A regional land-survey authority maps rivers, farmland and road corridors, often from tracks and clearings with no runway. It wants a battery-powered VTOL fixed-wing survey drone, which lifts off and lands vertically and flies its survey lines on a wing. Two people bring it in an estate car.

The authority buys by open tender: about 100 aircraft a year, at no more than €20,000 each without camera. The maker's own cost must stay under €9,000. Depots keep the aircraft for years, so motors, motor controllers, servos and batteries must come out with hand tools.

It must take the mapping camera that the authority owns: 74 mm wide, 120 long and 42 high, with a lens 56 across and 40 long and four M3 threads, 40 × 104 apart, in the lens side, 480 g. On survey lines the camera must look straight down. The existing chargers serve 22.2 V packs.

The maker is a small drone workshop. It has no laminating room and can't pay for injection or casting tools.

| Need | Target or limit |
|---|---|
| Take-off mass | 12 kg at most |
| Payload | up to 2 kg |
| Flight time, with 3 min of hover | 2 h with the 0.5 kg camera, 1 h with 2 kg |
| Survey speed | 80 km/h |
| Supply, and hover power at sea level | 44.4 V, 2 kW |
| Assembled size | span 2.8 m, length 1.7 m |
| Longest packed piece | 1.3 m |
| Field assembly | 20 min, two people |
| Wind at take-off and landing | 10 m/s |
| Touchdown | 1.5 m/s |
| Pull-up or gust | 3 g |
| Sites | up to 3,000 m, dry, full sun |

## Design

## Lifting 12 kg and then flying on a wing

The aircraft weighs 12 × 9.81 = 118 N. Three layouts can lift it and then cruise at 22 m/s.

| Layout | Result at the brief's limits |
|---|---|
| Tail-sitter | A 0.55 m² wing stands broadside to a 10 m/s wind: 61 Pa × 0.55 × 1.2 = 40 N, a third of the weight. Rejected |
| Tilting rotors | A hover propeller of 210 mm pitch advances only 21 m/s at its 6,000 rpm, so to pull at 22 it must run well above its hover speed, and the tilting joints add weight. Rejected |
| Four fixed lift rotors and one pusher | Five motors, but each propeller suits its work and nothing tilts. Chosen |

The lift discs are 396 mm across. Their ideal power is about 1,170 W. With 70% propeller and 85% drive efficiency that becomes 1.96 kW. Discs of 330 mm would need 2.35 kW.

## Booms, tail and balance

Two booms stand 820 mm apart. The lift discs and the equally large pusher disc then pass side by side, 14 mm apart in plan. The rotors stand 392 mm ahead of and behind their common centre, and the rear discs clear the wing by about 60 mm.

A fin on each boom plus a tailplane needs three moving surfaces. Two slopes at 44° with a flat top need two, and they also tie the booms together.

The packs lie in the nose and the camera under the wing. The centre of gravity falls about 40 mm ahead of the rotors' centre, so each front rotor carries 32 N and each rear one 26 N.

## A wing that packs and stays smooth in the sun

A 2.5 m span leaves wings of 1,145 mm. The area of 0.55 m² needs a lift coefficient of 0.71 at survey speed, and 0.95 at 3,000 m.

At 3 g, 157 N acts 498 mm outside the root: 78 N m. The main joiner, a 20 × 17 mm carbon tube, takes it at 78,000 / 375 = 208 MPa. Beyond the joiner, carbon caps of 8 × 1.5 mm, 25 mm apart, carry 36 N m at about 120 MPa.

Bought-in laminated shells mean hand lay-up in every aircraft, which the €9,000 limit doesn't favour. Formed ASA sheet is cheaper, but it expands against the carbon: 40 K × 90e-6 × 2,000 MPa = 7 MPa. Flat 1.5 mm sheet on ribs 100 mm apart buckles near 1.7 MPa, and such skins weigh about 1 kg more. A 0.5 mm skin on a foam lattice with 18 mm cells holds about 6 × 2,000 × (0.5/18)² = 9 MPa. Grooves vent every cell, for air shut in at sea level would press with 31 kPa at 3,000 m.

## What each drive needs and has

| Drive | Needs | Has |
|---|---|---|
| Front lift rotor, hover | 480 W / 660 rad/s = 0.73 N m | 0.65 continuous, 1.3 peak |
| Lift rotor at 55 N | 1,060 / 860 = 1.23 N m | 1.3 peak |
| Pusher, cruise | 308 / 576 = 0.54 N m | 0.8 continuous |
| Aileron, 20° | 0.25 × 302 Pa × 0.022 m² × 0.05 m = 0.08 N m | 0.22 continuous |
| Ruddervator, 25° | 0.08 N m | 0.22 continuous |

All rotors are direct drive on two ball bearings. Servo arm and horn are both 18 mm long, so torque passes one to one.

The boom tube is carbon, 22 × 20 mm. Where it leaves its saddle it sees 55 N × 326 mm / 331 mm³ = 54 MPa. Each lift motor sits on a milled aluminium seat, dowelled and clamped to the tube.

## A pusher that reaches below the feet

The pusher's axis is 138 mm above the ground and its radius is 198, so the disc reaches 60 mm below the feet. A propeller that cleared the ground would have less than half the disc area. Instead, a Hall sensor parks the blades level before landing, and a distance switch bars the motor's pulses within 0.5 m of the ground. The motor stands behind the tail cone with the propeller screwed to its bell, so there is no shaft extension.

## Landing on short legs

Touchdown brings ½ × 12 × 1.5² = 13.5 J. A tapered bow of 7075 strip, 3.04 mm thick, rocks on two rails under plywood beams. A rubber buffer takes the nose. The estimated stress is up to 340 MPa against a yield of 503.

## Materials and processes at 100 a year

| Pieces | Material and process | What it asks of the shape |
|---|---|---|
| Pod, wing, boom, tail and control-surface skins | ASA, vacuum-formed | Open halves; backing behind the seams |
| Wing cores | Rigid foam, routed | 4.1 mm inside corners |
| Bulkheads, ribs, trays, spar webs | 3 mm plywood, laser-cut | Flat, with tenons |
| Nose cap, tail cone, hatches, saddles, hard points, brackets | PA12, sintered | No tools, so bosses and ducts cost little |
| Motor seats and clamps; pusher mount, tail couplings | Aluminium 6061-T6, milled; turned | Few set-ups |
| Firewall | Aluminium 6061-T6, laser-cut, tapped | Flat |
| Gear bow | Aluminium 7075-T6, laser-cut, bent | 12.5 mm bend radius |
| Tail nose strips | Spruce, sawn | Constant section |
| Spar caps, joiners, booms | Carbon, bought | Stock strip and tube |

Motors, propellers, controllers, servos, radio, receiver and packs are bought.

## Power through the joints

Two 22 Ah packs in series give 977 Wh. Hover draws 2,000 / 44.4 = 45 A. Each lift controller has its own pair of 40 A contacts at wing root and boom. Soldered straight to the boom's connector, it would need an iron to come out, so each of its two supply leads has a 3.5 mm bullet plug behind the lower fairing. Sleeved to 5 mm and set one behind the other, the plugs fit the 7 mm between tube and fairing. Pin and socket are swapped between plus and minus, so the pair can't be reversed. Like the other small plugs, they aren't drawn. The leads run through ducts in the wing core, and the tail's leads run inside the boom tubes. Two silicone hoses join the pitot probe to its sensor.

## Building it and opening it again

Cores are bonded into their skins. Ribs, spar and the hinged aileron go into the lower shell, and the upper one closes on them. The pod's halves close round its plywood frame.

In the field the wings slide onto their joiners and plug in as they seat. Four screws lock them, eight hold the booms, and two threaded collars with set screws hold the tail. The propellers take ten more screws.

Motor clamps and the lift controllers' leads lie behind a screwed lower fairing, and servos behind screwed covers. The pusher's controller comes out on a drawer, once its motor is unplugged and the camera and avionics trays are out.

## Check against the brief

| Target | Verdict |
|---|---|
| 12 kg | To be weighed; the estimate is 11.5 kg with the camera and 22 Ah packs, and 11.9 kg with 2 kg and 16 Ah packs, which leaves only 0.1 kg for the longer legs; what they weigh beyond that must come off the packs |
| 2 kg payload | To be tested, with 16 Ah packs; 22 Ah packs leave about 1 kg |
| The authority's camera | Met: its 56 mm lens passes a 57 mm hole in the camera plate, whose four screws stand 40 × 104 mm apart, as its threads do |
| Flight time | To be tested. At a lift-to-drag ratio of 10, cruise takes 350 W, and camera, radio and receiver 11 W: (977 × 0.85 − 100) / 361 = 2.0 h, and 1.4 h with 16 Ah packs, both before the flight board, the servos and the drag of the longer legs, which together may cost 730 / 2 − 361 = 4 W at most if the 2 h are to hold. Anything more needs larger packs, out of what the longer legs leave of the 0.5 kg below 12 kg |
| 80 km/h | To be tested |
| 44.4 V; 2 kW | Voltage met, by two 22.2 V packs; power to be tested, estimate 1.96 kW |
| Assembled size | Met: 2,500 × 1,464 mm |
| Packed piece | Met: a wing, 1,147 mm with its plug |
| 20 min assembly | To be tested; 24 screws |
| 10 m/s wind | To be tested |
| 1.5 m/s touchdown | To be tested by dropping |
| 3 g | To be tested, glue lines above all |
| 3,000 m | To be tested; a rotor's peak falls to about 41 N against 32 needed |
| Dry, full sun | To be tested; 7 against 9 MPa is a thin margin, and if a skin ripples, the core needs smaller cells |
| Camera looks straight down | To be tested. Near sea level it is tilted 5° and the estimated cruise attitude is 5.5°. At 3,000 m 80 km/h needs about 8°, and it would look some 3° off. For high sites four printed wedges lie in the box, with longer screws: 6.8 mm thick above the camera base's front ears and 1 mm above the rear ones, 110 mm apart, they add 5.8 / 110 = 0.053, or 3°. The lens's front, 52 mm across, then stands 2 mm out of the payload cover's 60 mm hole and clears its edge by 4 mm |
| Units replaceable by hand tools | Met; the lift controllers unplug inside the boom |
| 100 a year, and the price | Not costed; parts and labour have to be priced against the €9,000 before the tender. Formed sheet, tool-free printed parts and laser-cut frames serve it |

Weak spots I accept, save where a change is named:
- The front lift motors exceed their continuous torque in hover, so hovering is limited to minutes. That they bear the brief's 3 min on a hot day isn't shown: their windings' temperature has to be measured, and larger motors fitted if it is too high.
- If the pusher fails to park, its blades can strike the ground and throw splinters. The legs must grow by 60 mm plus their spring travel and some clearance, with the feet wider apart so that the aircraft tips no sooner in the wind, which costs weight and drag; the bow's stress has to be worked out anew.
- With 2 kg of payload the centre of gravity moves aft, to about 33% of the mean chord. The neutral point has yet to be worked out; if it lies too close, the 16 Ah packs must move forward.
- All five motors at their peak draw 162 A, or 182 A from sagging packs, through a 150 A fuse for some seconds. If it blows, the aircraft falls. A bolt-down fuse carries 182 / 150 = 1.2 times its rating for a minute or more, so it can stay once its curve has been checked for a hot pod.
- Aileron pins are glued, so a broken aileron costs a wing repair.

## Short legs and open checks

The model that follows still has the short legs, and the camera's wedges have yet to be drawn. Longer legs, the costing and the checks of fuse, front motors and neutral point hold up its release; the wedges hold up only work at high sites.

design.py (build123d, millimetres) builds the pieces and their assembly, and ends with product, the parts list, where each made piece names the folder of its shop programs. Its other words: bodies: what moves as one, the first standing still; joins: how the copies of a body hold; joints: a tree, each at 0 in the pose drawn; loops: pins that close a linkage; cables: drawn only; order: each copy with the way it comes from, and how far; show: about six seconds of the product at work; yearly: how many are made in a year; spec: the ratings, loads, sizes and flows of such a product; drives: what moves each axis; tools: tool points with their payload; balances: it walks, flies, swims or balances. Part 1 of 5:

FILE: design.py
"""Twin-boom VTOL survey aircraft: four lift rotors, one pusher, two ailerons and two ruddervators.

x runs along the left wing, y aft from the middle of the four rotors, z up from the ground."""
import math
from bisect import bisect
from functools import cache
from itertools import accumulate

from build123d import *
from build123d.topology import SkipClean


SEAM = 0.1  # glue line or play between flat faces
PARTING = 0.09  # each bonded half stops this far short of its parting plane
GLUE = 0.15  # bond line where a piece seats in a skin
BOND = 0.5  # filled bond line along spar and ribs, for the inner face of a formed skin is not exact
PAD = 10  # length of the seats by which a rib finds its skins
PLY = 3  # birch plywood of ribs, bulkheads and trays
SHUT = 0.3  # gap round hatches and covers
LAP_W, LAP_T = 20, 1  # strips that are bonded into the pod's left half, and that its right half closes on
DRAFT = 2

# Wing: a straight taper with a raked, superelliptic tip
WING_Z, WING_ROOT, WING_TIP = 180, 105, 1250
ROOT_CHORD, ROOT_TE, TAPER, TE_SWEEP = 285, 122, 0.107, 1.8
TIP_FROM, TIP_FULLNESS, TIP_CHORD = 850, 2.5, 14
THICKNESS, UPPER_SHARE, TE_HALF = 0.12, 0.65, 0.6  # 12% section with 2% camber
WING_SKIN = 0.5
# Each wing skin is the face of a sandwich, on half a core of rigid PVC foam, 150 kg/m3, that is milled out to a lattice.
# Over a cell it buckles at 9 MPa; 40 K of sun against the carbon spar give 7. The core's solid nose joins the skins at the leading edge
CORE_FROM, CORE_TO, CORE_SETBACK, CORE_NOSE, CORE_TAIL = 130, 1200, 3, 10, 18
CORE_CELL, CORE_WEB, CORE_R, CORE_DUCT = 18, 2.5, 4.1, 9
CORE_VENT = (9, 1.5)  # width and depth of the notches by which every cell breathes as the aircraft climbs, kept free of glue

# Pod rows: y, half width, belly, back, fullness
POD = [(-533, 60, 50, 156, 2.3), (-430, 69, 49, 167, 2.4), (-380, 77, 46, 185, 2.45), (-320, 85, 45, 200, 2.5), (-230, 92, 45, 212, 2.6),
       (-140, 94, 45, 215, 2.7), (-20, 94, 45, 215, 2.7), (90, 89, 45, 212, 2.7), (170, 79, 46, 205, 2.6), (240, 65, 55, 194, 2.5),
       (300, 49, 76, 180, 2.3), (335, 35, 99, 171, 2), (360, 17, 121, 155, 2)]
NOSE_DOME, POD_WALL = 95, 1.2
POD_SHEET = 2  # thins as it is formed, but hardly at the seam
NOSE_Y, CONE_Y, CONE_END = -460, 295, 346  # joints of the nose cap and the tail cone, and the cone's open end, where cooling air leaves along the motor
# Root flare rows: distance in from the wing root, and how far leading edge, trailing edge, top and bottom grow
FLARE = [(0, 0, 0, 0, 0), (4, 0.8, 0.5, 0.2, 0.7), (8, 2.5, 2, 0.6, 3), (12, 5, 5, 1.1, 7.5), (16, 8.5, 9, 1.7, 14), (20, 12.5, 15, 2.5, 22), (25, 18, 25, 3.6, 33),
         (31, 24, 39, 5, 45), (38, 30, 54, 6.4, 54), (48, 36, 68, 7.8, 59), (61, 40, 78, 8.9, 61), (75, 42, 82, 9.3, 62)]

# Boom fairing rows: y, half width, depth below and height above the tube's axis, fullness
BOOM_X, BOOM_Z, ROTOR_Y = 410, 155, 392
BOOM = [(-462, 31, 24, 21, 3), (-392, 31, 24, 20, 3), (-365, 29, 23, 20, 2.9), (-320, 21, 20, 20, 2.3), (-280, 19, 19, 20, 2),
        (-190, 19, 19, 20, 2), (-150, 19, 19, 24, 2.1), (-115, 22.5, 19, 27, 2.6), (-70, 26, 22, 28, 3.2), (0, 31, 27, 28, 3.2), (45, 31, 26.5, 28, 3.2),
        (75, 28, 24.5, 27.5, 3.1), (125, 21, 20, 24, 2.4), (160, 19, 19, 21, 2.1), (200, 19, 19, 20, 2), (280, 19, 19, 20, 2),
        (320, 23, 21, 20, 2.3), (365, 30, 24, 20, 2.9), (392, 31, 24, 20, 3), (420, 28, 22, 19.5, 2.8), (450, 19, 17, 16, 2.2), (484, 11.5, 11.5, 11.5, 2)]
BOOM_DOME, BOOM_WALL, FAIRING_END, MOTOR_WELL = 75, 0.85, 474, 54
TUBE_D, TUBE_BORE, TUBE_FROM, TUBE_TO = 22, 20, -420, 615
FORMER_Y, END_FORMER_Y, FORMER_LENGTH, END_FORMER_TOP = 212, 414, 8, 15
SADDLE_HALF, SADDLE_TOP, SADDLE_FROM, SADDLE_TO, SADDLE_EAR, SADDLE_CORE = 20.5, 13.5, -86, 66, -9, 12.5
BOOM_SCREW_Y, SADDLE_BAR = (-80, 60), 12
BOOM_SCREWS = [(x, y) for y in BOOM_SCREW_Y for x in (-15, 15)]  # M4 at 1.5 N m, into the wing's hard point
LIMITER_D, LIMITER_FLANGE, LIMITER_T = 6, 9, 1  # metal sleeves between the screws' heads and their inserts
M4_INSERT = 5.6  # hole of an M4 heat-set insert, whose knurl is 6.3 across
PEG_D, PEG_H, PEG_PLAY = 6, 9, 0.5  # two pegs find the hard point before the connector meets
LEAD_SLOT_Y, SADDLE_BOSS_Y = 41, 0
BOOM_PLUG_X, BOOM_PLUG_Y, POINT_REACH, POINT_WALL, POST_D, POST_H = 19, 22, 26, 6, 6, 7  # the connector stands outboard of the tube, with room for its leads above and below
DOWEL_D, DOWEL_PRESS, DOWEL_L, SADDLE_DOWEL_Y, SEAT_DOWEL_Y = 3, 0.02, 6, -7, 12  # dowels clock saddle and motor seats on the tube
# A lift controller hangs under the tube in the strongest wash of its rotor, with its heat sink out in the air
ESC, ESC_Y, ESC_Z = (20, 56, 5.3), 252, -16.5
ESC_PLATE, ESC_LUG, ESC_FINS, ESC_FIN_H = 1.5, 8, 6, 7.5

# Lift motor, its seat and clamp
MOTOR_D, MOTOR_BASE, MOTOR_BASE_H, MOTOR_PCD, MOTOR_SHAFT, MOTOR_H = 53, 52, 5, 25, 4, 34
SEAT_W, SEAT_L, SEAT_TOP, SEAT_SPLIT, SEAT_SINK, SEAT_EYE, SEAT_TAP, SEAT_R = 38, 34, 16, 0.5, 12.8, 11, 9, 4
CLAMP_SCREWS = [(x, y) for y in (-12, 12) for x in (-15, 15)]  # M3 at 0.8 N m
CAP_EAR, CAP_BACK, CAP_HALF = 9.5, 14.5, 11.9
WAIST, WAIST_L, WAIST_R = 25, 15, 5  # seat and clamp are milled away between their screws
HUB_D, HUB_H, HUB_SCREWS, PLATE_D, PLATE_T = 22, 8, 12, 20, 1.52

# Propeller rows: radius, chord, sweep back of the mid chord, rise
BLADE = [(6, 13, 0, 0), (20, 19, 0, 0), (35, 35, 1, 0), (52, 42, 2, 0), (80, 37, 2, 0), (115, 30, 1, 0), (150, 23, 0, 0.5), (175, 18, 1, 1.5), (189, 13, 4, 3.5), (198, 4, 9, 6)]
LIFT_PITCH, PUSHER_PITCH = 210, 300

# Pusher, along y
# The motor stands in the slipstream behind the cone, and the propeller is screwed to its bell, 15.5 beyond the nearer bearing
PUSHER_Z, PUSHER_Y, PUSHER_HUB_D, PUSHER_HUB_H, PUSHER_D, PUSHER_H = 138, 402, 26, 12, 43, 57
PUSHER_SHAFT, PUSHER_PCD, PUSHER_HUB_PCD, PUSHER_PLATE_T = 6, 30, 18, 3.04
PUSHER_VENTS, PUSHER_VENT, PUSHER_GROMMET = 29, 8, 9  # three air inlets and the lead-out lie on one circle in the motor's base
FIREWALL_Y, FIREWALL_T = 278, 4.76
MOUNT_BORE, MOUNT_FLANGE, MOUNT_T, MOUNT_PCD, MOUNT_EYE, MOUNT_VENT = 40, 65, 3, 56, 14, 9.5  # a cup that also leads air from the firewall to the motor
BEAM_X, BEAM_H, BEAM_Z, BEAM_TENONS = 34, 68, 126, (105, 147)  # two beams tie the firewall to the aft bulkhead
CONE_SCREWS = [(-16, 96), (16, 96)]  # x and z
CONE_VENT_Y, CONE_VENT = 320, (12, 30)  # outlet for the cooling air
SCOOP = [(-8, 27, 17), (20, 26, 14), (46, 18, 4)]  # ram inlet under the payload cover: y, half width, and depth from a line 3 above the belly
PUSHER_BASE_Y = PUSHER_Y - PUSHER_H
MOUNT_L = PUSHER_BASE_Y - FIREWALL_Y - FIREWALL_T

# Tail: two slopes of one section and a flat top
TAIL_LE, TAIL_CHORD, TAIL_TOP_Z, TAIL_TOP_HALF, TAIL_BEND = 686, 164, 458, 98, 25
TAIL_SKIN, TAIL_STUB, TAIL_PANEL, SPIGOT, PRINT_WALL = 0.8, 22, 390, 8, 1
TAIL_SLOPE = math.degrees(math.atan2(TAIL_TOP_Z - BOOM_Z, BOOM_X - TAIL_TOP_HALF))
TAIL_SPAR_Y, TAIL_SPAR_D, TAIL_SPAR_FROM, TAIL_SPAR_TO = 722, 10, 7, 423
TOP_WEB = 2  # joins both spars round the bends of the top, and keeps its walls apart there
TAIL_MID_RIB = 208  # along the hinge line
NOSE_STRIP = (1.8, 4.5, 10)  # corners of the spruce strip that both skins are bonded to, aft of the leading edge
SOCKET_D, SOCKET_FROM, SOCKET_TO, SOCKET_DOME = 26, 655, 872, 30
TAIL_BLEND = [(0, 9), (6, 9), (10, 8), (13, 5.5), (16, 2.2), (19, 0.5), (TAIL_STUB, 0)]  # way up the slope, and how far the leading edge flares into the socket
# Tail coupling, along y from the boom tube's end
COLLAR_D, COLLAR_L, COLLAR_THREAD, COLLAR_LIP, COLLAR_EYE = 30, 16, 26, 5.5, 22.3
COLLAR_SET = COLLAR_L - COLLAR_LIP / 2  # M3 set screw that locks the collar
FERRULE_D, FERRULE_BOND, FERRULE_HEAD, FERRULE_BORE, FERRULE_WAY = 19.9, 36, 8, 16, 12
PILOT_L, PILOT_PLAY, FLANGE_D, FLANGE_T, SHANK_L, SHANK_BORE = 24, 0.06, 24.6, 2.5, 32, 17
NECK_D, NECK_L = 22, SOCKET_FROM - TUBE_TO - FERRULE_HEAD - FLANGE_T  # the collar slides back along it, clear of its thread
PLUG_FLANGE, PLUG_FLANGE_T = 15, 1.2  # each half of the tail's connector seats on a flange
FERRULE_DEPTH = PILOT_L + 2 * PLUG_FLANGE_T + SEAM

# Ailerons and ruddervators share one section and one servo bay
FLAP_CHORD, FLAP_R, FLAP_SKIN, FLAP_CAP, FLAP_SPIGOT, FLAP_GAP, COVE = 50, 7.5, 0.75, 3, 9, 1, 6.2
AILERON_X, AILERON_L, AILERON_RISE, AILERON_THROW = 560, 440, 2.25, 20
RUDDER_L, RUDDER_THROW = 360, 25
FLAP_SPAR_D, FLAP_SPAR_BORE, FLAP_STUB = 13, 12, 8  # carbon tube in the nose, which keeps the surface straight between its pivots
FLAP_VENT, FLAP_VENT_Y = 2, 11  # the hollow surface breathes and drains through both its ends
PIN_D, PIN_L, PIN_IN, BUSH_D, BUSH_L, BUSH_FLANGE, BUSH_T = 3, 16, 10, 4.5, 5, 7.5, 0.75
WEB_Y, TENON = -11, 6
# Servo bay, from the root end of the hinge line: x along it, y aft, z up
BAY_L, BAY_FRONT, BAY_BACK, BAY_FLOOR, LEAD_Y = 52, -62, -13, 1, -67
SERVO_Y, SERVO_X, SERVO, SERVO_AXIS, HORN = -45, 6, (10, 30, 30), 7, 18
SERVO_LUGS = [(20, -56), (20, -18), (40, -37)]
COVER_POSTS = [(x, y) for x in (6, 45) for y in (-58, -18)]
WINDOW = (49, 50.5, 3)  # opening for the servo cover, and its corner radius
BALL_D, BALL_W, LINK_L, ROD_L = 4.8, 5, 16, 25

# Wing structure, about the chord plane: y, z and diameter of the two joiners
MAIN_D, REAR_D = 20, 12
JOINERS = [(-62, 4, MAIN_D), (45, 3.1, REAR_D)]
SLEEVE_WALL, SLEEVE_PLAY, REAR_PLAY, JOINER_STAGGER = 1, 0.1, 0.3, 20  # all sleeves are bonded on one gauge; the main joiner enters first and locates the wing
SPAR_Y, SPAR_SWEEP, SPAR_LAP, SPAR_PLAY = -36.5, 4.7, 3.5, 0.4  # a plywood web, halved into the ribs at the height SPAR_LAP
SPAR_CAP, CAP_FROM, CAP_TO = (8, 1.5), 109, TIP_FROM  # carbon strips on the web's edges, bonded into a slot of each core and bedded to its skin in the filled bond line
RIB_FRONTS = (-71, -71, -82)  # the ribs at the aileron reach so far ahead of its hinge line
# Upper and lower seats of each rib, as parts of the chord, from the root out
RIB_PADS = [([0.39], [0.42]), ([0.3], [0.31]), ([0.3, 0.41], [0.31]), ([0.77], [0.57]), ([0.55, 0.63], [0.55, 0.62]), ([0.31, 0.84], [0.42, 0.63])]
POD_RIB_PADS = ([0.3, 0.73], [0.3])  # the second upper seat lies over the rear sleeve, where the rib is narrowest
WEB_BOND = 0.22  # the aileron web's upper bond line widens to this at the tip, where the sheet has thinned least
AILERON_SEAT = (7, 0.18)  # length and bond line of the seats of the ribs there, on the slope of the skins
ROOT_PLUG_Y, ROOT_PLUG_Z, HARNESS = 1.6, 3.3, (14.5, 3.5, 39, 13, 4)  # the leads' window in the boom's rib and hard point
# Mixed D-sub connectors to DIN 41652, each with four 40 A contacts: flange, pitch of its holes, mating shell, and the contacts from the middle
ROOT_SUB, BOOM_SUB = (69.3, 63.5, 55.4, (-23, -16.1, 16.1, 23)), (53, 47, 39, (-14.6, -7.7, 7.7, 14.6))  # 21W4 in shell C, 9W4 in shell B
SUB_W, SUB_FLANGE, SUB_SHELL, SUB_NOSE, SUB_METAL, SUB_BODY, SUB_PIN, SUB_CUP_D, SUB_CUP_L = 12.5, 0.9, 8.4, 6.1, 0.45, (10.7, 4.3), 3.6, 5.5, 12
SUB_GAP = 6.8  # between the flanges of a mated pair, which would bottom at 6.1
FLOAT, FLOAT_BUSH, FLOAT_HEAD, FLOAT_LIP = 0.6, 2.9, 5, 0.6  # each receptacle floats so far every way: at the root in a frame, at the boom on two bushes
FRAME = (70, 17.5, 2)  # holds a flange behind its root rib
KEY_HOLE = 8  # in the skins, for the heads of lock and boom screws
LOCK_Y, LOCK_Z, LOCK_D, LOCK_GROOVE, LOCK_AT, LOCK_L, LOCK_HEAD, LOCK_SEAT = -105, 6, 8, 4.4, 13, 21, 14, 11.5
LOCK_PITCH, LOCK_BLOCK = 9, (22, 25, 19)  # two M4 screws at 0.8 N m pass the pin on either side, 1.5 deep in its groove; their heads seat on their inserts and their tips are free

# Pod structure: front faces of the bulkheads and undersides of the trays
NOSE_BULKHEAD_Y, FORMER_BATTERY_Y, FRONT_BULKHEAD_Y, REAR_BULKHEAD_Y, AFT_BULKHEAD_Y = -408, -292, -183, 78, 200
LONGERON_X, LONGERON_Z, LONGERON_TENONS = 64, (69, 76), (100, 155)
BATTERY_TRAY_Z, CAMERA_BASE_Z, DRAWER_Z, AVIONICS_Z, SHELF_Z = 75, 74, 123, 163, 168
TRAY_HALF, SHELF_HALF, TAB, TAB_X = 58.4, 39, 16, 22
HATCH_FROM, HATCH_TO, HATCH_Z, HATCH_R = -428, -182, 144, 16
LEDGE, LEDGE_LAP, REBATE = 6, 7, POD_WALL + GLUE  # hatch and cover lie on a ledge, which is bonded behind the edge of their opening
GRIP_X, GRIP_Y, GRIP_Z, GRIP = 80, -215, 163, (30, 14)  # finger pocket in the hatch's left side
BELLY_FROM, BELLY_TO, BELLY_Z, BELLY_REACH = FRONT_BULKHEAD_Y + PLY + SEAM + LEDGE_LAP, REAR_BULKHEAD_Y - SEAM - LEDGE_LAP, 74, 20
GROUND_SWITCH, GROUND_Y = (22, 10, 9), -134  # looks down through the cover, and bars the pusher within 0.5 m of the ground
SEAT_BAR, SEAT_Z, MAGNET_X, MAGNET_Y = (60, 19, 8), 196, 20, -195
HATCH_TONGUE, TONGUE_PLAY = (20, 2), 1  # the hatch's front hooks under the ledge; magnets there would upset the compass
BATTERY, BATTERY_PAD, PAD_SQUEEZE, STRAP_Y, STOP_H = (58, 190, 76), 6, 0.25, (-335, -235), 9  # 6 cells, 22 Ah
BATTERY_Y = FRONT_BULKHEAD_Y - BATTERY_PAD * (1 - PAD_SQUEEZE) - BATTERY[1] / 2  # puts the centre of gravity at a quarter of the mean chord
POWER_PLUG_X, POWER_PLUG_Z, QS8, QS8_PITCH = 48, 173, (27, 14, 20, 12), 13
FUSE_Z, FUSE_HOLDER, FUSE_BOLT_X, FUSE_BLADE, LUG_T, LUG_REACH = 187, (58, 18, 9), 15, 1, 1.5, 14  # MIDI fuse: M5 at 30
FUSE_TAPS = [(-25, 5), (25, 5)]
ARMING_Y, ARMING_Z, ARMING_HOLE = -130, 130, 7.2  # on the left side
USB_Y, USB_THREAD, USB_HOLE, USB_L = (-154, -106), 12, 12.2, 18  # sealed sockets beside it, for the flight log and for the camera's data
NOSE_SCREWS = [(-42, 92), (42, 92), (0, 130)]
PITOT_Z, PITOT_TIP, PITOT_L, PITOT_D, PITOT_STATIC, PITOT_HUB = 91, -592, 75, 4, 24, 6
BARB_D, BARB_L, PITOT_BARBS, SENSOR_BARBS = 2.8, 7, (0, 5), (-10, 10)  # total and static pressure
SENSOR_Z, SENSOR = 91, (26, 18, 9)
# A shelf in the nose carries compass and link antenna, far from the motor leads and the satellite antenna
NOSE_SHELF_Z, NOSE_SHELF_HALF, NOSE_SHELF_Y, COMPASS, COMPASS_X, WHIP_X, WHIP_Y = 116, 36, -492, (24, 24, 8), -16, 22, -478
CAMERA_Y, CAMERA, LENS_D, LENS_L, DAMPER_H = -52, (74, 120, 42), 56, 40, 10
CAMERA_TILT = 5  # the pod cruises so far nose up, and the camera then looks straight down
BLOCK, BLOCK_X, EAR, AVIONICS_EARS, CAMERA_EARS, DRAWER_EAR = (14, 14, 10), 56, 12, (-124, 42), (CAMERA_Y - 55, CAMERA_Y + 55), 60
TRAY_EARS = [(AVIONICS_EARS, AVIONICS_Z), (CAMERA_EARS, CAMERA_BASE_Z), ((DRAWER_EAR,), DRAWER_Z)]
CAMERA_DAMPERS = [(x, CAMERA_Y + y) for y in (-42, 42) for x in (-43, 43)]
CAMERA_SCREWS = [(x, CAMERA_Y + y) for y in (-52, 52) for x in (-20, 20)]
# Both boards hang under their tray, sockets down toward the payload opening; a board's own x points to the right
BOARD_T, SPACER_H = 1.6, 6
FLIGHT_BOARD, FLIGHT_Y, FLIGHT_HOLES = (84, 62), -122, (76, 54)
MASS_T, NYLON_T = 1.21, 0.5  # with a steel plate, the flight board weighs 80 g and swings on its gel mounts at 35 Hz, a third of the rotors' speed
POWER_BOARD, POWER_Y, POWER_HOLES = (92, 104), -6, (84, 96)
TERMINAL_PITCH = 14  # between plus and minus on the power board
POWER_PADS = {"battery": (0, -44), "left": (-36, 28), "right": (36, 28), "pusher": (0, 43), "flight": (39, -6), "camera": (-19.5, -48),
              "left servos": (-36, 7), "right servos": (36, 7)}
FLIGHT_PADS = {"power": (18, 26), "left": (-37, 8), "right": (37, 8), "receiver": (-2, 26), "radio": (-18, 26), "pusher": (37, -10), "camera": (-37, -10),
               "airspeed": (-12, -26), "arming": (12, -26), "compass": (0, -26), "usb": (-24, -26), "ground": (23, -26)}
# A drawer in the pod's tail carries receiver and radio, and under them the pusher's controller
DRAWER_HALF, DRAWER_BACK, TONGUE_HALF, TONGUE_TENON = 47, 160, 21, 30
RECEIVER, RADIO, PUSHER_ESC, UNIT_X, UNIT_FRONT, PUSHER_ESC_Y = (44, 70, 11), (44, 50, 12), (40, 76, 18), 24, 82, 156
RECEIVER_TAPS, UNIT_TAPS, ANTENNA_TAPS = [(14, -26), (-14, 26)], [(-15, -18), (15, 18)], [(-27, 0), (27, 0)]
ANTENNA_Y = 125

# Short legs under the belly, for a touchdown at 1.5 m/s
FOOT_H, NOSE_LEG_Y, BUFFER_D, BUFFER_H = 8, -290, 30, 36
# The feet stand well behind the centre of gravity of the aircraft without packs, hatch and camera
BOW_Y, BOW_W, BOW_T, BOW_R, BOW_TOP, BOW_ANGLE, BOW_FLAT, BOW_FOOT, BOW_TOE, BOW_TOE_W = 150, 70, 3.04, 12.5, 42, 21, 46, 144, 11, 18
GEAR_X, GEAR_RAIL, GEAR_BEAM_Z, GEAR_BEAM_H = 34, 9, 70, 12  # the bow rocks on two rails, each under a beam that is tenoned into two bulkheads
BOW_EAR, BOW_WASHER = 11, 3  # it is screwed by four ears, on rubber washers, so that its middle has no holes and springs too
BOW_SCREWS = [(sx * GEAR_X, sy * (BOW_W + BOW_EAR) / 2) for sy in (-1, 1) for sx in (-1, 1)]


# ---------------------------------------------------------------- faired bodies

def faired(rows, count):
    """Rows at even steps, on curves that pass through the given ones and never overshoot them."""
    steps = [math.hypot(b[0] - a[0], 2 * max(abs(v - u) for u, v in zip(a[1:4], b[1:4]))) for a, b in zip(rows, rows[1:])]
    rates = [[(v - u) / h for u, v in zip(a, b)] for a, b, h in zip(rows, rows[1:], steps)]
    slopes = [rates[0], *([2 * p * q / (p + q) if p * q > 0 else 0 for p, q in zip(a, b)] for a, b in zip(rates, rates[1:])), rates[-1]]
    out = []
    for i in range(count):
        s, k = i * sum(steps) / (count - 1), 0
        while k < len(steps) - 1 and s > steps[k]:
            s, k = s - steps[k], k + 1
        t, h = s / steps[k], steps[k]
        out.append([(1 + 2 * t) * (1 - t) ** 2 * a + t * (1 - t) ** 2 * h * p + t * t * (3 - 2 * t) * b + t * t * (t - 1) * h * q
                    for a, b, p, q in zip(rows[k], rows[k + 1], slopes[k], slopes[k + 1])])
    return out


def domed(rows, depth, inset, count):
    """Rows (y, half width, bottom, top, fullness) closed by a dome in front, and moved in by inset square to the surface."""
    y, half, low, high, n = rows[0]
    mid = (low + high) / 2
    dome = [(y + depth * (1 - math.sqrt(1 - f * f)), half * f, mid + (low - mid) * f, mid + (high - mid) * f, 2 + (n - 2) * f)
            for f in (0.04, 0.12, 0.2, 0.3, 0.4, 0.5, 0.6, 0.7, 0.8)]
    fine = faired([*dome, *rows[1:]], 400)
    if not inset:
        return faired(fine, count)
    sides = []
    for i, way in ((1, -1), (2, 1), (3, -1)):
        leans = [math.atan2(b[i] - a[i], b[0] - a[0]) for a, b in zip([fine[0], *fine], [*fine[1:], fine[-1]])]
        sides.append([(r[0] - way * inset * math.sin(t), r[i] + way * inset * math.cos(t)) for r, t in zip(fine, leans)])
    ys = [*(p[0] for p in sides[0][:-1]), fine[-1][0] + 1]
    return faired([(y, *(between(side, y) for side in sides), r[4]) for y, r in zip(ys, fine)], count)


def between(points, x):
    """The value at x on the polyline through points."""
    k = min(max(bisect([p[0] for p in points], x), 1), len(points) - 1)
    (x0, y0), (x1, y1) = points[k - 1], points[k]
    return y0 + (y1 - y0) * (x - x0) / (x1 - x0)


def arch(centre, across, up, n):
    """Half a superellipse from centre + across over centre + up; it leans in from both ends by the draft."""
    lean = math.tan(math.radians(DRAFT)) * up.length / across.length
    turns = [k * math.pi / 200 for k in range(201)]
    rise = [math.sin(t) ** (2 / n) if 0 < k < 200 else 0 for k, t in enumerate(turns)]
    fine = [((1 - lean * r) * math.copysign(abs(math.cos(t)) ** (2 / n), math.cos(t)), r) for t, r in zip(turns, rise)]
    run = [0, *accumulate(math.hypot((b[0] - a[0]) * across.length, (b[1] - a[1]) * up.length) for a, b in zip(fine, fine[1:]))]
    points = [centre + across * between([(s, p[0]) for s, p in zip(run, fine)], run[-1] * k / 12)
              + up * between([(s, p[1]) for s, p in zip(run, fine)], run[-1] * k / 12) for k in range(13)]
    ways = [(up * way - across * lean).normalized() * (run[-1] / 12) for way in (1, -1)]
    return Edge.make_spline(points, ways, parameters=list(range(13)), scale=False)


def skirted(edge, down, flare):
    """An open half section, closed by a skirt that runs on past the parting plane."""
    a, b = edge @ 0, edge @ 1
    out = (b - a).normalized() * flare
    corners = [b, b + down + out, a + down - out, a]
    return Wire([edge, *(Edge.make_line(p, q) for p, q in zip(corners, corners[1:]))])


@cache
def pod_body(inset=0, side=0, past=1):
    """The pod inside a wall of inset; side 1 or -1 gives its left or right half, with a skirt past the centre plane."""
    wires = []
    for y, half, low, high, n in domed(POD, NOSE_DOME, inset, 44):
        arches = [arch(Vector(0, y, (low + high) / 2), Vector(0, 0, (high - low) / 2), Vector(s * half, 0, 0), n) for s in ([side] if side else (1, -1))]
        wires.append(skirted(arches[0], Vector(-side * past, 0, 0), 0.1 * past) if side else Wire(arches))
    return Solid.make_loft(wires)


@cache
def boom_body(side, inset=0, past=1):
    """The upper (1) or lower (-1) half of a boom fairing about the tube's axis, with a skirt past the parting plane."""
    rows = domed([(y, half, -low, high, n) for y, half, low, high, n in BOOM], BOOM_DOME, inset, 72)
    return Solid.make_loft([skirted(arch(Vector(0, y, 0), Vector(half, 0, 0), Vector(0, 0, max(high if side > 0 else -low, 0.3) * side), n),
                                    Vector(0, 0, -side * past), 0.1 * past) for y, half, low, high, n in rows])


def naca(t):
    """Height of the four-digit section, 1 at its thickest, at the chord fraction t squared."""
    return 10 * (0.2969 * t - 0.126 * t ** 2 - 0.3516 * t ** 4 + 0.2843 * t ** 6 - 0.1036 * t ** 8)


def foil_point(plan, x, t, side, inset):
    """(y, height) on one side of the section that plan gives at x, moved in by inset square to the surface."""
    def outside(x, t):
        le, te, top, bottom = plan(x)
        return le + (te - le) * t * t, (top if side > 0 else bottom) * naca(t) + TE_HALF * t * t
    (y, z), (y0, z0), (y1, z1), (y2, z2) = outside(x, t), outside(x, t - 1e-4), outside(x, t + 1e-4), outside(x - 0.01, t)
    ny, nz = (v / math.hypot(y1 - y0, z1 - z0) for v in (z1 - z0, y0 - y1))
    depth = inset * math.hypot(1, (ny * (y2 - y) + nz * (z2 - z)) / 0.01)
    return y + ny * depth, z + nz * depth


def crossing(f, a, b):
    """Where f changes from negative at a to positive at b."""
    for _ in range(40):
        a, b = (a, (a + b) / 2) if f((a + b) / 2) > 0 else ((a + b) / 2, b)
    return b


def foil_side(plan, x, side, inset=0, end=1):
    """Thirteen points from the leading edge aft, on the upper (1) or lower (-1) side."""
    start = crossing(lambda t: foil_point(plan, x, t, side, inset)[1], 0, 0.5) if inset else 0
    points = [foil_point(plan, x, start + (end - start) * k / 12, side, inset) for k in range(13)]
    return [Vector(x, y, side * z * bool(k)) for k, (y, z) in enumerate(points)]


def foil_edge(points):
    return Edge.make_spline(points, parameters=list(range(len(points))))


def foil_wire(plan, x, inset=0, tail=1.6):
    """A whole section at x; inside a wall it ends where it has narrowed to tail."""
    end = crossing(lambda t: tail - sum(foil_point(plan, x, t, s, inset)[1] for s in (1, -1)), 0.6, 1) if inset else 1
    upper, lower = (foil_side(plan, x, s, inset, end) for s in (1, -1))
    upper[0] = lower[0] = max(upper[0], lower[0], key=lambda p: p.Y)
    return Wire([foil_edge(upper), Edge.make_line(upper[-1], lower[-1]), foil_edge(lower)])


def wing_plan(x):
    """Leading edge, trailing edge, height and depth of the wing at x."""
    rounding = (max(x - TIP_FROM, 0) / (WING_TIP - TIP_FROM)) ** TIP_FULLNESS
    chord = (ROOT_CHORD - TAPER * (x - WING_ROOT)) * max(1 - rounding, 0) ** (1 / TIP_FULLNESS)
    te = ROOT_TE + math.tan(math.radians(TE_SWEEP)) * (x - WING_ROOT)
    return te - chord, te, chord * THICKNESS * UPPER_SHARE, chord * THICKNESS * (1 - UPPER_SHARE)


@cache
def flare_rows():
    return faired([(-12, -1, -0.6, -0.5, -0.5), *FLARE], 300)


def flare_plan(x):
    """The wing's root section as it swells into the pod."""
    grown = [between([(r[0], r[i]) for r in flare_rows()], WING_ROOT - x) for i in range(1, 5)]
    return [size + way * more for size, way, more in zip(wing_plan(WING_ROOT), (-1, 1, 1, 1), grown)]


def tail_plan(x):
    return TAIL_LE, TAIL_LE + TAIL_CHORD, TAIL_CHORD * THICKNESS / 2, TAIL_CHORD * THICKNESS / 2


def blend_plan(x):
    """The tail's section as it swells into its socket."""
    return [size + share * between(TAIL_BLEND, x) for size, share in zip(tail_plan(x), (-1, 0.3, 0.12, 0.12))]


@cache
def wing_body(side, inset=0, past=2, beyond=1):
    """The upper (1) or lower (-1) half of the left wing about its chord plane, with a skirt past that plane."""
    least = max(2 * TIP_CHORD, (inset + 0.25) / (THICKNESS * (UPPER_SHARE if side > 0 else 1 - UPPER_SHARE)) * 1.25) if inset else TIP_CHORD
    chords = [*(wing_plan(x)[1] - wing_plan(x)[0] for x in range(TIP_FROM, 1151, 50)), *(least + (120 - least) * k / 8 for k in range(8, -1, -1))]
    tip = [crossing(lambda x: c - wing_plan(x)[1] + wing_plan(x)[0], TIP_FROM - 1, WING_TIP) for c in chords]
    stations = [WING_ROOT - beyond, *range(200, TIP_FROM, 75), *tip]
    return Solid.make_loft([skirted(foil_edge(foil_side(wing_plan, x, side, inset)), Vector(0, 0, -side * past), 0.1 * past) for x in stations])


@cache
def flare_body(inset=0, beyond=1):
    """The left wing root's blend into the pod."""
    stations = [WING_ROOT + beyond, *(WING_ROOT - d for d in (2, 5, 8, 11, 14, 17, 20, 24, 28, 33, 39, 46, 55, 65, 75))]
    return Pos(0, 0, WING_Z) * Solid.make_loft([foil_wire(flare_plan, x, inset, 1.4) for x in stations])


def blade(pitch, hand):
    """A propeller blade along +x that turns anticlockwise (1) or clockwise (-1) about z and thrusts toward +z."""
    wires = []
    for r, chord, sweep, rise in faired(BLADE, 18):
        angle = math.atan2(pitch, 2 * math.pi * max(r, 52)) * min(r / 45, 1)
        thick = max(0.07 * chord, 6.5 - r / 12, 0.7)
        section = [(chord * (t * t - 0.5), thick * (s * 0.5 * naca(t) + 1.2 * t * t * (1 - t * t) * min(r / 45, 1)) + s * 0.2 * t * t)
                   for s in (1, -1) for t in [k / 6 for k in range(7)]]
        points = [Vector(r, -hand * (sweep + u * math.cos(angle) + v * math.sin(angle)), rise - u * math.sin(angle) + v * math.cos(angle)) for u, v in section]
        wires.append(Wire([foil_edge(points[:7]), Edge.make_line(points[6], points[13]), foil_edge(points[7:])]))
    return Solid.make_loft(wires)


def slab(x0, x1, y0, y1, z0, z1):
    return Solid.make_box(abs(x1 - x0), abs(y1 - y0), abs(z1 - z0), Plane((min(x0, x1), min(y0, y1), min(z0, z1))))


def in_bays(shell, stations):
    """The same shell, with its long faces divided at the stations along y."""
    with SkipClean():
        bays = [bay for y0, y1 in zip(stations, stations[1:]) for bay in (shell & slab(-200, 200, y0, y1, -100, 300)).solids()]
        return bays[0].fuse(*bays[1:])


def rod(d, start, end):
    start, end = Vector(start), Vector(end)
    return Solid.make_cylinder(d / 2, (end - start).length, Plane(start, z_dir=end - start))


def bore(d, start, end):
    """A round hole in the piece that is being built."""
    add(rod(d, start, end), mode=Mode.SUBTRACT)


def ring(d, count, start=45):
    return [(d / 2 * math.cos(math.radians(start + 360 * k / count)), d / 2 * math.sin(math.radians(start + 360 * k / count))) for k in range(count)]


def corners(width, length, y=0):
    return [(sx * width / 2, y + sy * length / 2) for sy in (-1, 1) for sx in (-1, 1)]


@cache
def fine_rows(body, inset):
    return domed(POD, NOSE_DOME, inset, 300) if body == "pod" else domed([(y, w, -low, high, n) for y, w, low, high, n in BOOM], BOOM_DOME, inset, 400)


def row_at(body, y, inset=0):
    """Half width, bottom, top and fullness of the pod or a boom at y."""
    return [between([(r[0], r[i]) for r in fine_rows(body, inset)], y) for i in range(1, 5)]


def pod_section(y, inset, relief=0):
    """The pod's section at y, laid flat: x across, y up; relief takes more off its back and belly."""
    half, low, high, n = row_at("pod", y, inset)
    return Face(Wire([arch(Vector(0, (low + high) / 2), Vector(0, (high - low) / 2 - relief), Vector(s * half, 0), n) for s in (1, -1)]))


def pod_edge(x, y, inset, way):
    """Height of the pod's back (1) or belly (-1) at x and y."""
    half, low, high, n = row_at("pod", y, inset)
    flank = arch(Vector(0, (low + high) / 2), Vector(0, way * (high - low) / 2), Vector(half, 0), n)
    return (flank @ crossing(lambda t: (flank @ t).X - x, 0, 0.5)).Y


def boom_section(y, inset):
    half, low, high, n = row_at("boom", y, inset)
    return Face(Wire([arch(Vector(), Vector(half, 0), Vector(0, up), n) for up in (high, low)]))


def rib_section(plan, x, wall, pads=(), gap=BOND, seat=(PAD, SEAM)):
    """A rib's outline, laid flat: seats toward each skin, and a bond line elsewhere."""
    flat, (le, te, _, _) = Plane((x, 0, 0), x_dir=(0, 1, 0), z_dir=(1, 0, 0)), plan(x)
    full, seated = (flat.to_local_coords(Face(foil_wire(plan, x, wall + less, 3))) for less in (gap, seat[1]))
    with BuildSketch() as outline:
        if pads:
            with Locations([(le + share * (te - le), 25 * side) for shares, side in zip(pads, (1, -1)) for share in shares]):
                Rectangle(seat[0], 50)
            add(seated, mode=Mode.INTERSECT)
        add(full)
    return outline.sketch


def room(plan, x, y, side, inset):
    """Height at y of the section's upper (1) or lower (-1) side, moved in by inset."""
    return side * foil_point(plan, x, crossing(lambda t: foil_point(plan, x, t, side, inset)[0] - y, 0.1, 1), side, inset)[1]


def wing_bed(clear):
    """What the left wing takes out of the top of its boom, about the boom's axis."""
    wires = [skirted(foil_edge(foil_side(wing_plan, BOOM_X + x, -1, -clear)), Vector(0, 0, 15), 2) for x in (-40, 40)]
    return Pos(-BOOM_X, 0, WING_Z - BOOM_Z) * Solid.make_loft(wires, True)


def flap_section(inset):
    """A control surface's section about its hinge line: a round nose and two flat flanks."""
    lean = math.atan2(TE_HALF, FLAP_CHORD) + math.acos(FLAP_R / math.hypot(FLAP_CHORD, TE_HALF))
    r, ny, nz = FLAP_R - inset, math.cos(lean), math.sin(lean)
    tip = max(TE_HALF - inset / nz, 0.5 * bool(inset))
    a, b, c, d = (Vector(0, *p) for p in ((r * ny, r * nz), ((r - tip * nz) / ny, tip), ((r - tip * nz) / ny, -tip), (r * ny, -r * nz)))
    return Face(Wire([Edge.make_line(a, b), Edge.make_line(b, c), Edge.make_line(c, d), Edge.make_three_point_arc(d, (0, -r, 0), a)]))


def tail_prism(x0, x1, inset=0, tail=1.6):
    return Solid.extrude(Face(foil_wire(tail_plan, x0, inset, tail)), (x1 - x0, 0, 0))


def tail_half(side, inset, length, past):
    """The outer (1) or inner (-1) half of a tail panel, with a skirt past the chord plane."""
    wire = skirted(foil_edge(foil_side(tail_plan, -length / 2, side, inset)), Vector(0, 0, -side * past), 0.1 * past)
    return Solid.extrude(Face(wire), (length, 0, 0))


# ---------------------------------------------------------------- places

def at(origin, z=(0, 0, 1), x=None):
    """A place with its z axis, and its x axis, along the given directions."""
    return Location(Plane(origin, x_dir=x or ((0, 1, 0) if abs(z[0]) > 0.9 else (1, 0, 0)), z_dir=z))


def mirrored(place):
    """The same place on the other side of the aircraft, for a piece that is symmetric in its own x, or for its mirrored twin."""
    p = Plane(place)
    return Location(Plane((-p.origin.X, p.origin.Y, p.origin.Z), x_dir=(p.x_dir.X, -p.x_dir.Y, -p.x_dir.Z), z_dir=(-p.z_dir.X, p.z_dir.Y, p.z_dir.Z)))


def both(*places, flat=False):
    """Places and then their mirror images; flat for pieces that are symmetric in their own z."""
    return [*places, *(mirrored(p) * Rot(0, 180 * flat, 0) for p in places)]


def spot(place, *xyz):
    return (place * Pos(*xyz)).position


UP, DOWN, AFT, FORE, LEFT, RIGHT = (0, 0, 1), (0, 0, -1), (0, 1, 0), (0, -1, 0), (1, 0, 0), (-1, 0, 0)
WING = Pos(0, 0, WING_Z)
BOOMS = [Pos(s * BOOM_X, 0, BOOM_Z) for s in (1, -1)]
SEATS = [boom * Pos(0, s * ROTOR_Y) * Rot(0, 0, 90 + 90 * s) for boom in BOOMS for s in (-1, 1)]  # left front, left rear, right front, right rear
MOTORS = [seat * Pos(0, 0, SEAT_TOP) for seat in SEATS]
ESCS = [boom * Pos(0, s * ESC_Y) * Rot(0, 0, 90 + 90 * s) for boom in BOOMS for s in (-1, 1)]  # like the seats, with their own y toward the wing
PAYLOAD = Pos(0, CAMERA_Y, CAMERA_BASE_Z) * Rot(CAMERA_TILT, 0, 0) * Pos(0, -CAMERA_Y, -CAMERA_BASE_Z)
SPAR_LINE = Pos(WING_ROOT, SPAR_Y, 0) * Rot(0, 0, SPAR_SWEEP)  # in the wing
PUSHER = at((0, PUSHER_BASE_Y, PUSHER_Z), AFT)
AILERON_LINE = Pos(AILERON_X, wing_plan(AILERON_X)[1] - FLAP_CHORD, 0) * Rot(0, 0, TE_SWEEP)  # in the wing
AILERON = AILERON_LINE * Pos(0, 0, AILERON_RISE) * Rot(-math.degrees(math.asin(AILERON_RISE / FLAP_CHORD)), 0, 0)
PANEL = BOOMS[1] * Rot(0, -TAIL_SLOPE, 0)  # the right slope, from its boom up
PANEL_MID = PANEL * Pos(TAIL_STUB + TAIL_PANEL / 2, 0, 0)
RUDDER = Pos(-RUDDER_L / 2, TAIL_LE + TAIL_CHORD - FLAP_CHORD, 0)  # from the middle of the slope
HINGES = [WING * AILERON, PANEL_MID * RUDDER]  # left aileron, right ruddervator; their mirror images follow them


# ---------------------------------------------------------------- pod shell

def opening(y0, y1, z, way, less=0):
    """A hatch's opening across the whole pod, above (1) or below (-1) the height z."""
    with BuildPart() as cutter:
        with BuildSketch(Plane.YZ):
            with Locations(((y0 + y1) / 2, z + way * 60)):
                RectangleRounded(y1 - y0 - 2 * less, 120 - 2 * less, HATCH_R - less)
        extrude(amount=WING_ROOT, both=True)
    return cutter.part


HATCHES = [(HATCH_FROM, HATCH_TO, HATCH_Z, 1), (BELLY_FROM, BELLY_TO, BELLY_Z, -1)]


@cache
def pod_shell():
    with BuildPart() as shell:
        add([pod_body(0, 1), flare_body()])
        add([pod_body(POD_WALL, 1, 2), flare_body(POD_WALL, 2)], mode=Mode.SUBTRACT)
        add(slab(PARTING, WING_ROOT - SEAM, NOSE_Y + SEAM, CONE_Y - SEAM, 0, 300), mode=Mode.INTERSECT)
        add([opening(*hatch) for hatch in HATCHES], mode=Mode.SUBTRACT)
    return shell.part


def ledge(hatch):
    with BuildPart() as frame:
        add(pod_body(REBATE) & opening(*hatch, -LEDGE_LAP))
        add([pod_body(REBATE + PRINT_WALL), opening(*hatch, LEDGE)], mode=Mode.SUBTRACT)
        if hatch[3] > 0:  # the lap is notched where the shell creases into the wing root
            add(slab(-WING_ROOT, WING_ROOT, HATCH_TO, HATCH_TO + 2 * LEDGE_LAP, WING_Z - 8, WING_Z + 18), mode=Mode.SUBTRACT)
    return frame.part


def make_hatch_ledge():
    return ledge(HATCHES[0])


def make_cover_ledge():
    return ledge(HATCHES[1])


def pod_lap(y0, y1, way):
    """The lap behind the seam of the back (1) or the belly (-1)"""
    with BuildPart() as lap:
        add(pod_body(REBATE) & slab(-LAP_W / 2, LAP_W / 2, y0, y1, ARMING_Z, ARMING_Z + way * 100))
        add(pod_body(REBATE + LAP_T), mode=Mode.SUBTRACT)
    return lap.part


def make_brow_lap():
    return pod_lap(NOSE_Y + 7, HATCH_FROM - LEDGE_LAP - 1, 1)


def make_front_back_lap():
    return pod_lap(HATCH_TO + LEDGE_LAP + 1, REAR_BULKHEAD_Y + PLY / 2 - SHUT, 1)


def make_rear_back_lap():
    return pod_lap(REAR_BULKHEAD_Y + PLY / 2, CONE_Y - 7, 1)


def make_front_belly_lap():
    return pod_lap(NOSE_Y + 7, BELLY_FROM - LEDGE_LAP - 1, -1)


def make_rear_belly_lap():
    return pod_lap(BELLY_TO + LEDGE_LAP + 1, CONE_Y - 7, -1)


def other_hand(part):
    with BuildPart() as twin:
        add(part)
        mirror(about=Plane.YZ, mode=Mode.REPLACE)
    return twin.part


POD_BAYS = range(-465, 400, 80)
FLANK_HOLES = [(ARMING_Y, ARMING_HOLE), *((y, USB_HOLE) for y in USB_Y)]  # for the arming button and the data sockets


def make_left_pod_shell():
    return in_bays(pod_shell() - [rod(d, (0, y, ARMING_Z), (WING_ROOT, y, ARMING_Z)) for y, d in FLANK_HOLES], POD_BAYS)


def make_right_pod_shell():
    return in_bays(other_hand(pod_shell()), POD_BAYS)


def hatch_blank(y0, y1, z, way):
    with BuildPart() as hatch:
        add(pod_body())
        add(pod_body(POD_WALL), mode=Mode.SUBTRACT)
        add(opening(y0, y1, z, way, SHUT), mode=Mode.INTERSECT)
    return hatch.part


def finger_pocket(wall):
    with BuildPart() as pocket:
        with BuildSketch(Plane.YZ.offset(GRIP_X - wall)):
            with Locations((GRIP_Y, GRIP_Z)):
                RectangleRounded(GRIP[0] + 2 * wall, GRIP[1] + 2 * wall, 4 + wall)
        extrude(amount=20)
    return pocket.part


def make_battery_hatch():
    y, z, edge, below = MAGNET_Y, SEAT_Z, HATCH_FROM + LEDGE, REBATE + PRINT_WALL + TONGUE_PLAY
    with BuildPart() as hatch:
        add(hatch_blank(*HATCHES[0]))
        with BuildSketch(Plane.YZ):  # the tongue
            Polygon(*((edge + aft, row_at("pod", edge + aft, inset)[2]) for aft, inset in
                      ((-4, below + 0.4), (-4, below + HATCH_TONGUE[1]), (6, below + HATCH_TONGUE[1]), (14, 1), (1.5, 1), (1.5, below))), align=None)
        extrude(amount=HATCH_TONGUE[0] / 2, both=True)
        add(slab(-SEAT_BAR[0] / 2, SEAT_BAR[0] / 2, y - 6.5, y + 6.5, z + SEAM, z + 40) & pod_body(POD_WALL / 2))  # a bow with two magnets, and a peg that finds the seat below
        with BuildSketch(Plane.XZ.offset(-y)):
            with Locations((0, z + 7.5)):
                SlotOverall(24, 6)
        extrude(amount=7, both=True, mode=Mode.SUBTRACT)
        with Locations((0, y, z + SEAM)):
            Cone(2, 2.5, 5, align=(Align.CENTER, Align.CENTER, Align.MAX))
        for x in (-MAGNET_X, MAGNET_X):
            bore(10.2, (x, y, z), (x, y, z + SEAM + 3))
        add(finger_pocket(POD_WALL) & pod_body(POD_WALL / 2))
        add(finger_pocket(0), mode=Mode.SUBTRACT)
    return hatch.part


BELLY_SCREWS = [FRONT_BULKHEAD_Y + PLY + BELLY_REACH, REAR_BULKHEAD_Y - BELLY_REACH]
GROUND_Z = row_at("pod", GROUND_Y)[1] + 0.5


def scoop(wall):
    """The ram inlet, inside a wall of that thickness; its mouth faces forward."""
    with BuildPart() as body:
        for y, half, depth in SCOOP:
            with BuildSketch(Plane.XZ.offset(-y)):
                with Locations((0, row_at("pod", y)[1] + 3)):
                    Ellipse(half - wall, depth - wall)
        loft()
    return body.part


def make_payload_cover():
    with BuildPart() as cover:
        add([hatch_blank(*HATCHES[1]), scoop(0) - pod_body(POD_WALL / 2)])
        add(scoop(POD_WALL), mode=Mode.SUBTRACT)
        with Locations((0, GROUND_Y, GROUND_Z + 0.3)):
            Box(GROUND_SWITCH[0] + 3, GROUND_SWITCH[1] + 3, 6, align=(Align.CENTER, Align.CENTER, Align.MIN))
        with BuildSketch():
            with Locations((0, spot(PAYLOAD, 0, CAMERA_Y, row_at("pod", CAMERA_Y)[1]).Y)):
                Circle(LENS_D / 2 + 2)
            with Locations([(0, y) for y in BELLY_SCREWS]):
                Circle(1.7)
            with Locations((0, GROUND_Y)):
                RectangleRounded(GROUND_SWITCH[0] + 2 * GLUE, GROUND_SWITCH[1] + 2 * GLUE, 2)
        extrude(amount=BELLY_Z, mode=Mode.SUBTRACT)
    return cover.part

def pod_end(y, way):
    """The hollow nose (-1) or tail (1) of the pod beyond y, with a lip that enters the shell."""
    with BuildPart() as end:
        add(pod_body())
        add(pod_body(POD_WALL), mode=Mode.SUBTRACT)
        add(slab(-100, 100, y, y + way * 100, 0, 300), mode=Mode.INTERSECT)
        relief = POD_SHEET - POD_WALL - BOND
        for inset, less, reach in ((POD_WALL / 2, 0, 1.2), (POD_WALL + BOND, relief, -6)):
            with BuildSketch(Plane.XZ.offset(-y)):
                add(pod_section(y + way * max(reach, 0), inset, less))
                add(pod_section(y, POD_WALL + BOND + PRINT_WALL + 0.4, relief), mode=Mode.SUBTRACT)
            extrude(amount=reach, dir=(0, way, 0))
    return end.part


def make_nose_cap():
    with BuildPart() as cap:
        add(pod_end(NOSE_Y, -1))
        posts = [rod(9, (x, NOSE_BULKHEAD_Y, z), (x, POD[0][0] - 5, z)) for x, z in NOSE_SCREWS]
        posts.append(rod(9, (0, PITOT_TIP + PITOT_L, PITOT_Z), (0, POD[0][0] - 5, PITOT_Z)))
        add([post & pod_body(POD_WALL / 2) for post in posts])
        for x, z in NOSE_SCREWS:
            bore(4, (x, NOSE_BULKHEAD_Y, z), (x, NOSE_BULKHEAD_Y - 8, z))
        bore(PITOT_D + 0.2, (0, PITOT_TIP, PITOT_Z), (0, NOSE_Y, PITOT_Z))
    return cap.part


def make_tail_cone():
    seat = FIREWALL_Y + FIREWALL_T
    with BuildPart() as cone:
        add(pod_end(CONE_Y, 1))
        add([rod(9.5, (x, seat, z), (x, POD[-1][0], z)) & pod_body(POD_WALL / 2) for x, z in CONE_SCREWS])
        for x, z in CONE_SCREWS:
            bore(3.4, (x, seat, z), (x, POD[-1][0], z))
            bore(6.5, (x, seat + 5, z), (x, POD[-1][0], z))
        with BuildSketch():
            with Locations((0, CONE_VENT_Y)):
                SlotOverall(CONE_VENT[1], CONE_VENT[0], rotation=90)
        extrude(amount=PUSHER_Z, mode=Mode.SUBTRACT)
        add(slab(-100, 100, CONE_END, PUSHER_Y, 0, 300), mode=Mode.SUBTRACT)
    return cone.part


def make_magnet_seat():
    with BuildPart() as seat:
        with Locations((0, FRONT_BULKHEAD_Y - MAGNET_Y)):
            Box(*SEAT_BAR, align=(Align.CENTER, Align.MAX, Align.MAX))
        chamfer(seat.edges().filter_by(Axis.Z), 1)
        with Locations((-MAGNET_X, 0), (MAGNET_X, 0)):
            Hole(5.1, 3)
        CounterSinkHole(2.75, 3.5, counter_sink_angle=90)
    return seat.part


def make_cover_bracket():
    with BuildPart() as bracket:
        with BuildSketch(Plane.YZ):
            Polygon((0, 2), (BELLY_REACH, 2), (BELLY_REACH, 9), (3, 16), (0, 16), align=None)
        extrude(amount=3, both=True)
        add(slab(-9, 9, 0, 2.5, 2, 16))
        with Locations((0, BELLY_REACH)):
            Cylinder(4, 9, align=(Align.CENTER, Align.CENTER, Align.MIN))
        bore(4, (0, BELLY_REACH, 0), (0, BELLY_REACH, 7.5))
    return bracket.part


# ---------------------------------------------------------------- pod frame, all of it

def plate(outline, windows=(), holes=(), slots=(), thickness=PLY):
    """A flat piece: windows (x, y, width, height, radius), holes (x, y, diameter) and mortises (x, y, width, height)."""
    with BuildPart() as piece:
        with BuildSketch():
            add(outline)
            for x, y, w, h, r in windows:
                with Locations((x, y)):
                    RectangleRounded(w, h, r, mode=Mode.SUBTRACT)
            for x, y, d in holes:
                with Locations((x, y)):
                    Circle(d / 2, mode=Mode.SUBTRACT)
            for x, y, w, h in slots:
                with Locations((x, y)):
                    Rectangle(w + 0.2, h + 0.2, mode=Mode.SUBTRACT)
        extrude(amount=thickness / 2, both=True)
    return piece.part


def bulkhead_outline(y, top=300, thickness=PLY):
    """The pod's room at its narrower face. It seats on the flanks, where the shells are thinnest, and clears unthinned sheet at the seams; it carries the hatch's ledge, and has flats that the laps slide over."""
    narrow, relief = min((y, y + thickness), key=lambda v: row_at("pod", v)[0]), POD_SHEET - POD_WALL + SHUT
    low, high = (way * min(way * pod_edge(LAP_W / 2, v, REBATE + LAP_T + GLUE, way) for v in (y, y + thickness)) for way in (-1, 1))
    with BuildSketch() as outline:
        add(pod_section(narrow, POD_WALL + SEAM))
        add(pod_section(narrow, POD_WALL + SEAM - BOND, relief + BOND), mode=Mode.INTERSECT)
        if HATCH_FROM < y < HATCH_TO:
            with Locations((0, HATCH_Z - LEDGE_LAP - SEAM)):
                Rectangle(300, 100, align=(Align.CENTER, Align.MIN), mode=Mode.SUBTRACT)
            add(pod_section(narrow, REBATE + PRINT_WALL + SEAM))
        with Locations((0, low)):
            Rectangle(300, min(top, high) - low, align=(Align.CENTER, Align.MIN), mode=Mode.INTERSECT)
    return outline.sketch


def mortises(z, x=TAB_X):
    return [(s * x, z + PLY / 2, TAB, PLY) for s in (-1, 1)]


LONGERON_SLOTS = [(s * (LONGERON_X + PLY / 2), z, PLY, TAB) for s in (-1, 1) for z in LONGERON_TENONS]
BEAM_SLOTS = [(s * BEAM_X, z, PLY, TAB) for s in (-1, 1) for z in BEAM_TENONS]
GEAR_SLOTS = [(s * GEAR_X, GEAR_BEAM_Z, PLY, GEAR_BEAM_H) for s in (-1, 1)]
SENSOR_TAPS = [(-9, 0), (9, 0)]


def make_nose_bulkhead():
    holes = [*((x, z, 3.4) for x, z in NOSE_SCREWS), *((x, SENSOR_Z, 3.4) for x, _ in SENSOR_TAPS), (12, 63, 13)]
    return plate(bulkhead_outline(NOSE_BULKHEAD_Y, HATCH_Z + LEDGE - 1), [(-48, 117, 22, 28, 8), (48, 117, 22, 28, 8)], holes, [*mortises(BATTERY_TRAY_Z), *mortises(NOSE_SHELF_Z)])


def make_nose_shelf():
    with BuildSketch() as outline:
        with Locations((0, NOSE_BULKHEAD_Y)):
            Rectangle(2 * NOSE_SHELF_HALF, NOSE_BULKHEAD_Y - NOSE_SHELF_Y, align=(Align.CENTER, Align.MAX))
            with Locations((-TAB_X, 0), (TAB_X, 0)):
                Rectangle(TAB, PLY, align=(Align.CENTER, Align.MIN))
        fillet(outline.vertices().group_by(Axis.Y)[0], 6)
    return plate(outline.sketch, [(0, -444, 52, 32, 6)], [(WHIP_X, WHIP_Y, 6.5)])


def make_battery_former():
    cradle = (0, BATTERY_TRAY_Z + 50, 2 * BATTERY[0] + 6, 100, 2)
    return plate(bulkhead_outline(FORMER_BATTERY_Y, HATCH_Z + LEDGE - 1), [cradle], [(-22, 62, 14), (22, 62, 14), (-72, 118, 12), (72, 118, 12)])


def make_front_bulkhead():
    sockets = [(s * POWER_PLUG_X, POWER_PLUG_Z, QS8[0], QS8[1]) for s in (-1, 1)]
    windows = [(-42, 128, 28, 54, 8), (42, 128, 28, 54, 8), (0, 135, 36, 68, 8)]
    holes = [(-22, 62, 14), (22, 62, 14), *((x, FUSE_Z - y, 3.4) for x, y in FUSE_TAPS)]
    return plate(bulkhead_outline(FRONT_BULKHEAD_Y, SEAT_Z), windows, holes, [*mortises(BATTERY_TRAY_Z), *LONGERON_SLOTS, *sockets])


def make_rear_bulkhead():
    return plate(bulkhead_outline(REAR_BULKHEAD_Y), [(0, 130, 104, 60, 8), (0, 188, 56, 18, 6), (0, 76, 52, 30, 8)], [], [*LONGERON_SLOTS, *mortises(SHELF_Z), *GEAR_SLOTS])


def make_aft_bulkhead():
    windows = [(0, 147, 54, 30, 12), (0, 105, 54, 27, 10), (-51, BEAM_Z, 20, 56, 9), (51, BEAM_Z, 20, 56, 9), (0, 73, 52, 22, 10), (0, 184, 36, 12, 5)]
    return plate(bulkhead_outline(AFT_BULKHEAD_Y), windows, [], [*mortises(SHELF_Z), *BEAM_SLOTS, *GEAR_SLOTS, (0, DRAWER_Z + PLY / 2, TONGUE_TENON + 0.2, PLY + 0.2)])


def make_tail_beam():
    front, back = AFT_BULKHEAD_Y + PLY, FIREWALL_Y
    with BuildSketch() as outline:
        with Locations((front, BEAM_Z)):
            Rectangle(back - front, BEAM_H, align=(Align.MIN, Align.CENTER))
        with Locations([(AFT_BULKHEAD_Y, z) for z in BEAM_TENONS]):
            Rectangle(back + FIREWALL_T - 0.5 - AFT_BULKHEAD_Y, TAB, align=(Align.MIN, Align.CENTER))
    return plate(outline.sketch, [((front + back) / 2, BEAM_Z, 51, 42, 14)])


FIREWALL_TAPS = [*((x, PUSHER_Z + z) for x, z in ring(MOUNT_PCD, 4)), *CONE_SCREWS]


def firewall_blank(taps=()):
    holes = [(0, PUSHER_Z, MOUNT_BORE), *((x, z, 3) for x, z in taps), *((s * 28, 88, 8) for s in (-1, 1))]
    windows = [(0, 83, 38, 12, 5), (0, 101, 20, 15, 5), (0, 172, 24, 9, 4), *((s * 38, 126, 20, 18, 6) for s in (-1, 1))]
    return plate(bulkhead_outline(FIREWALL_Y, thickness=FIREWALL_T), windows, holes, [(x, z, w + SHUT, h) for x, z, w, h in BEAM_SLOTS], FIREWALL_T)


def make_firewall():
    return firewall_blank(FIREWALL_TAPS)


BLOCKS = [(PAYLOAD if ears == CAMERA_EARS else Pos()) * Pos(s * BLOCK_X, y, z) for ears, z in TRAY_EARS for y in ears for s in (1, -1)]  # at each ear of a tray, with the block on top of it


def make_longeron():
    front, back = FRONT_BULKHEAD_Y + PLY, REAR_BULKHEAD_Y
    with BuildSketch() as outline:
        Polygon((front, LONGERON_Z[0]), (back, LONGERON_Z[1]), (back, 190), (JOINERS[1][0], 197), (JOINERS[0][0], 202), (-120, 202), (front, 186), align=None)
        with Locations([((front + back) / 2, z) for z in LONGERON_TENONS]):
            Rectangle(back - front + 2 * PLY, TAB)
    holes = [(y, WING_Z + z, d + 2 * SLEEVE_WALL + 0.2) for y, z, d in JOINERS]
    holes += [(peg.Y, peg.Z, 4.2) for peg in (spot(ear, 0, 0, PLY + BLOCK[2] / 2) for ear in BLOCKS[::2])]
    return plate(outline.sketch, [(-130, 125, 76, 60, 10), (-52, 125, 64, 66, 10), (18, 125, 60, 60, 10), (-8, 180, 64, 16, 7)], holes)


def tabbed(half, front, back):
    """A tray between two bulkheads, with two tenons at each end."""
    with BuildSketch() as outline:
        with Locations((0, (front + back) / 2)):
            Rectangle(2 * half, back - front)
            with Locations((-TAB_X, 0), (TAB_X, 0)):
                Rectangle(TAB, back - front + 2 * PLY)
    return outline.sketch


def make_battery_tray():
    return plate(tabbed(TRAY_HALF, NOSE_BULKHEAD_Y + PLY, FRONT_BULKHEAD_Y), [(x, y, 28, 56, 10) for x in (-26, 26) for y in (-340, -238)])


def make_battery_pad():
    return plate(Face.make_rect(70, 16), thickness=BATTERY_PAD)
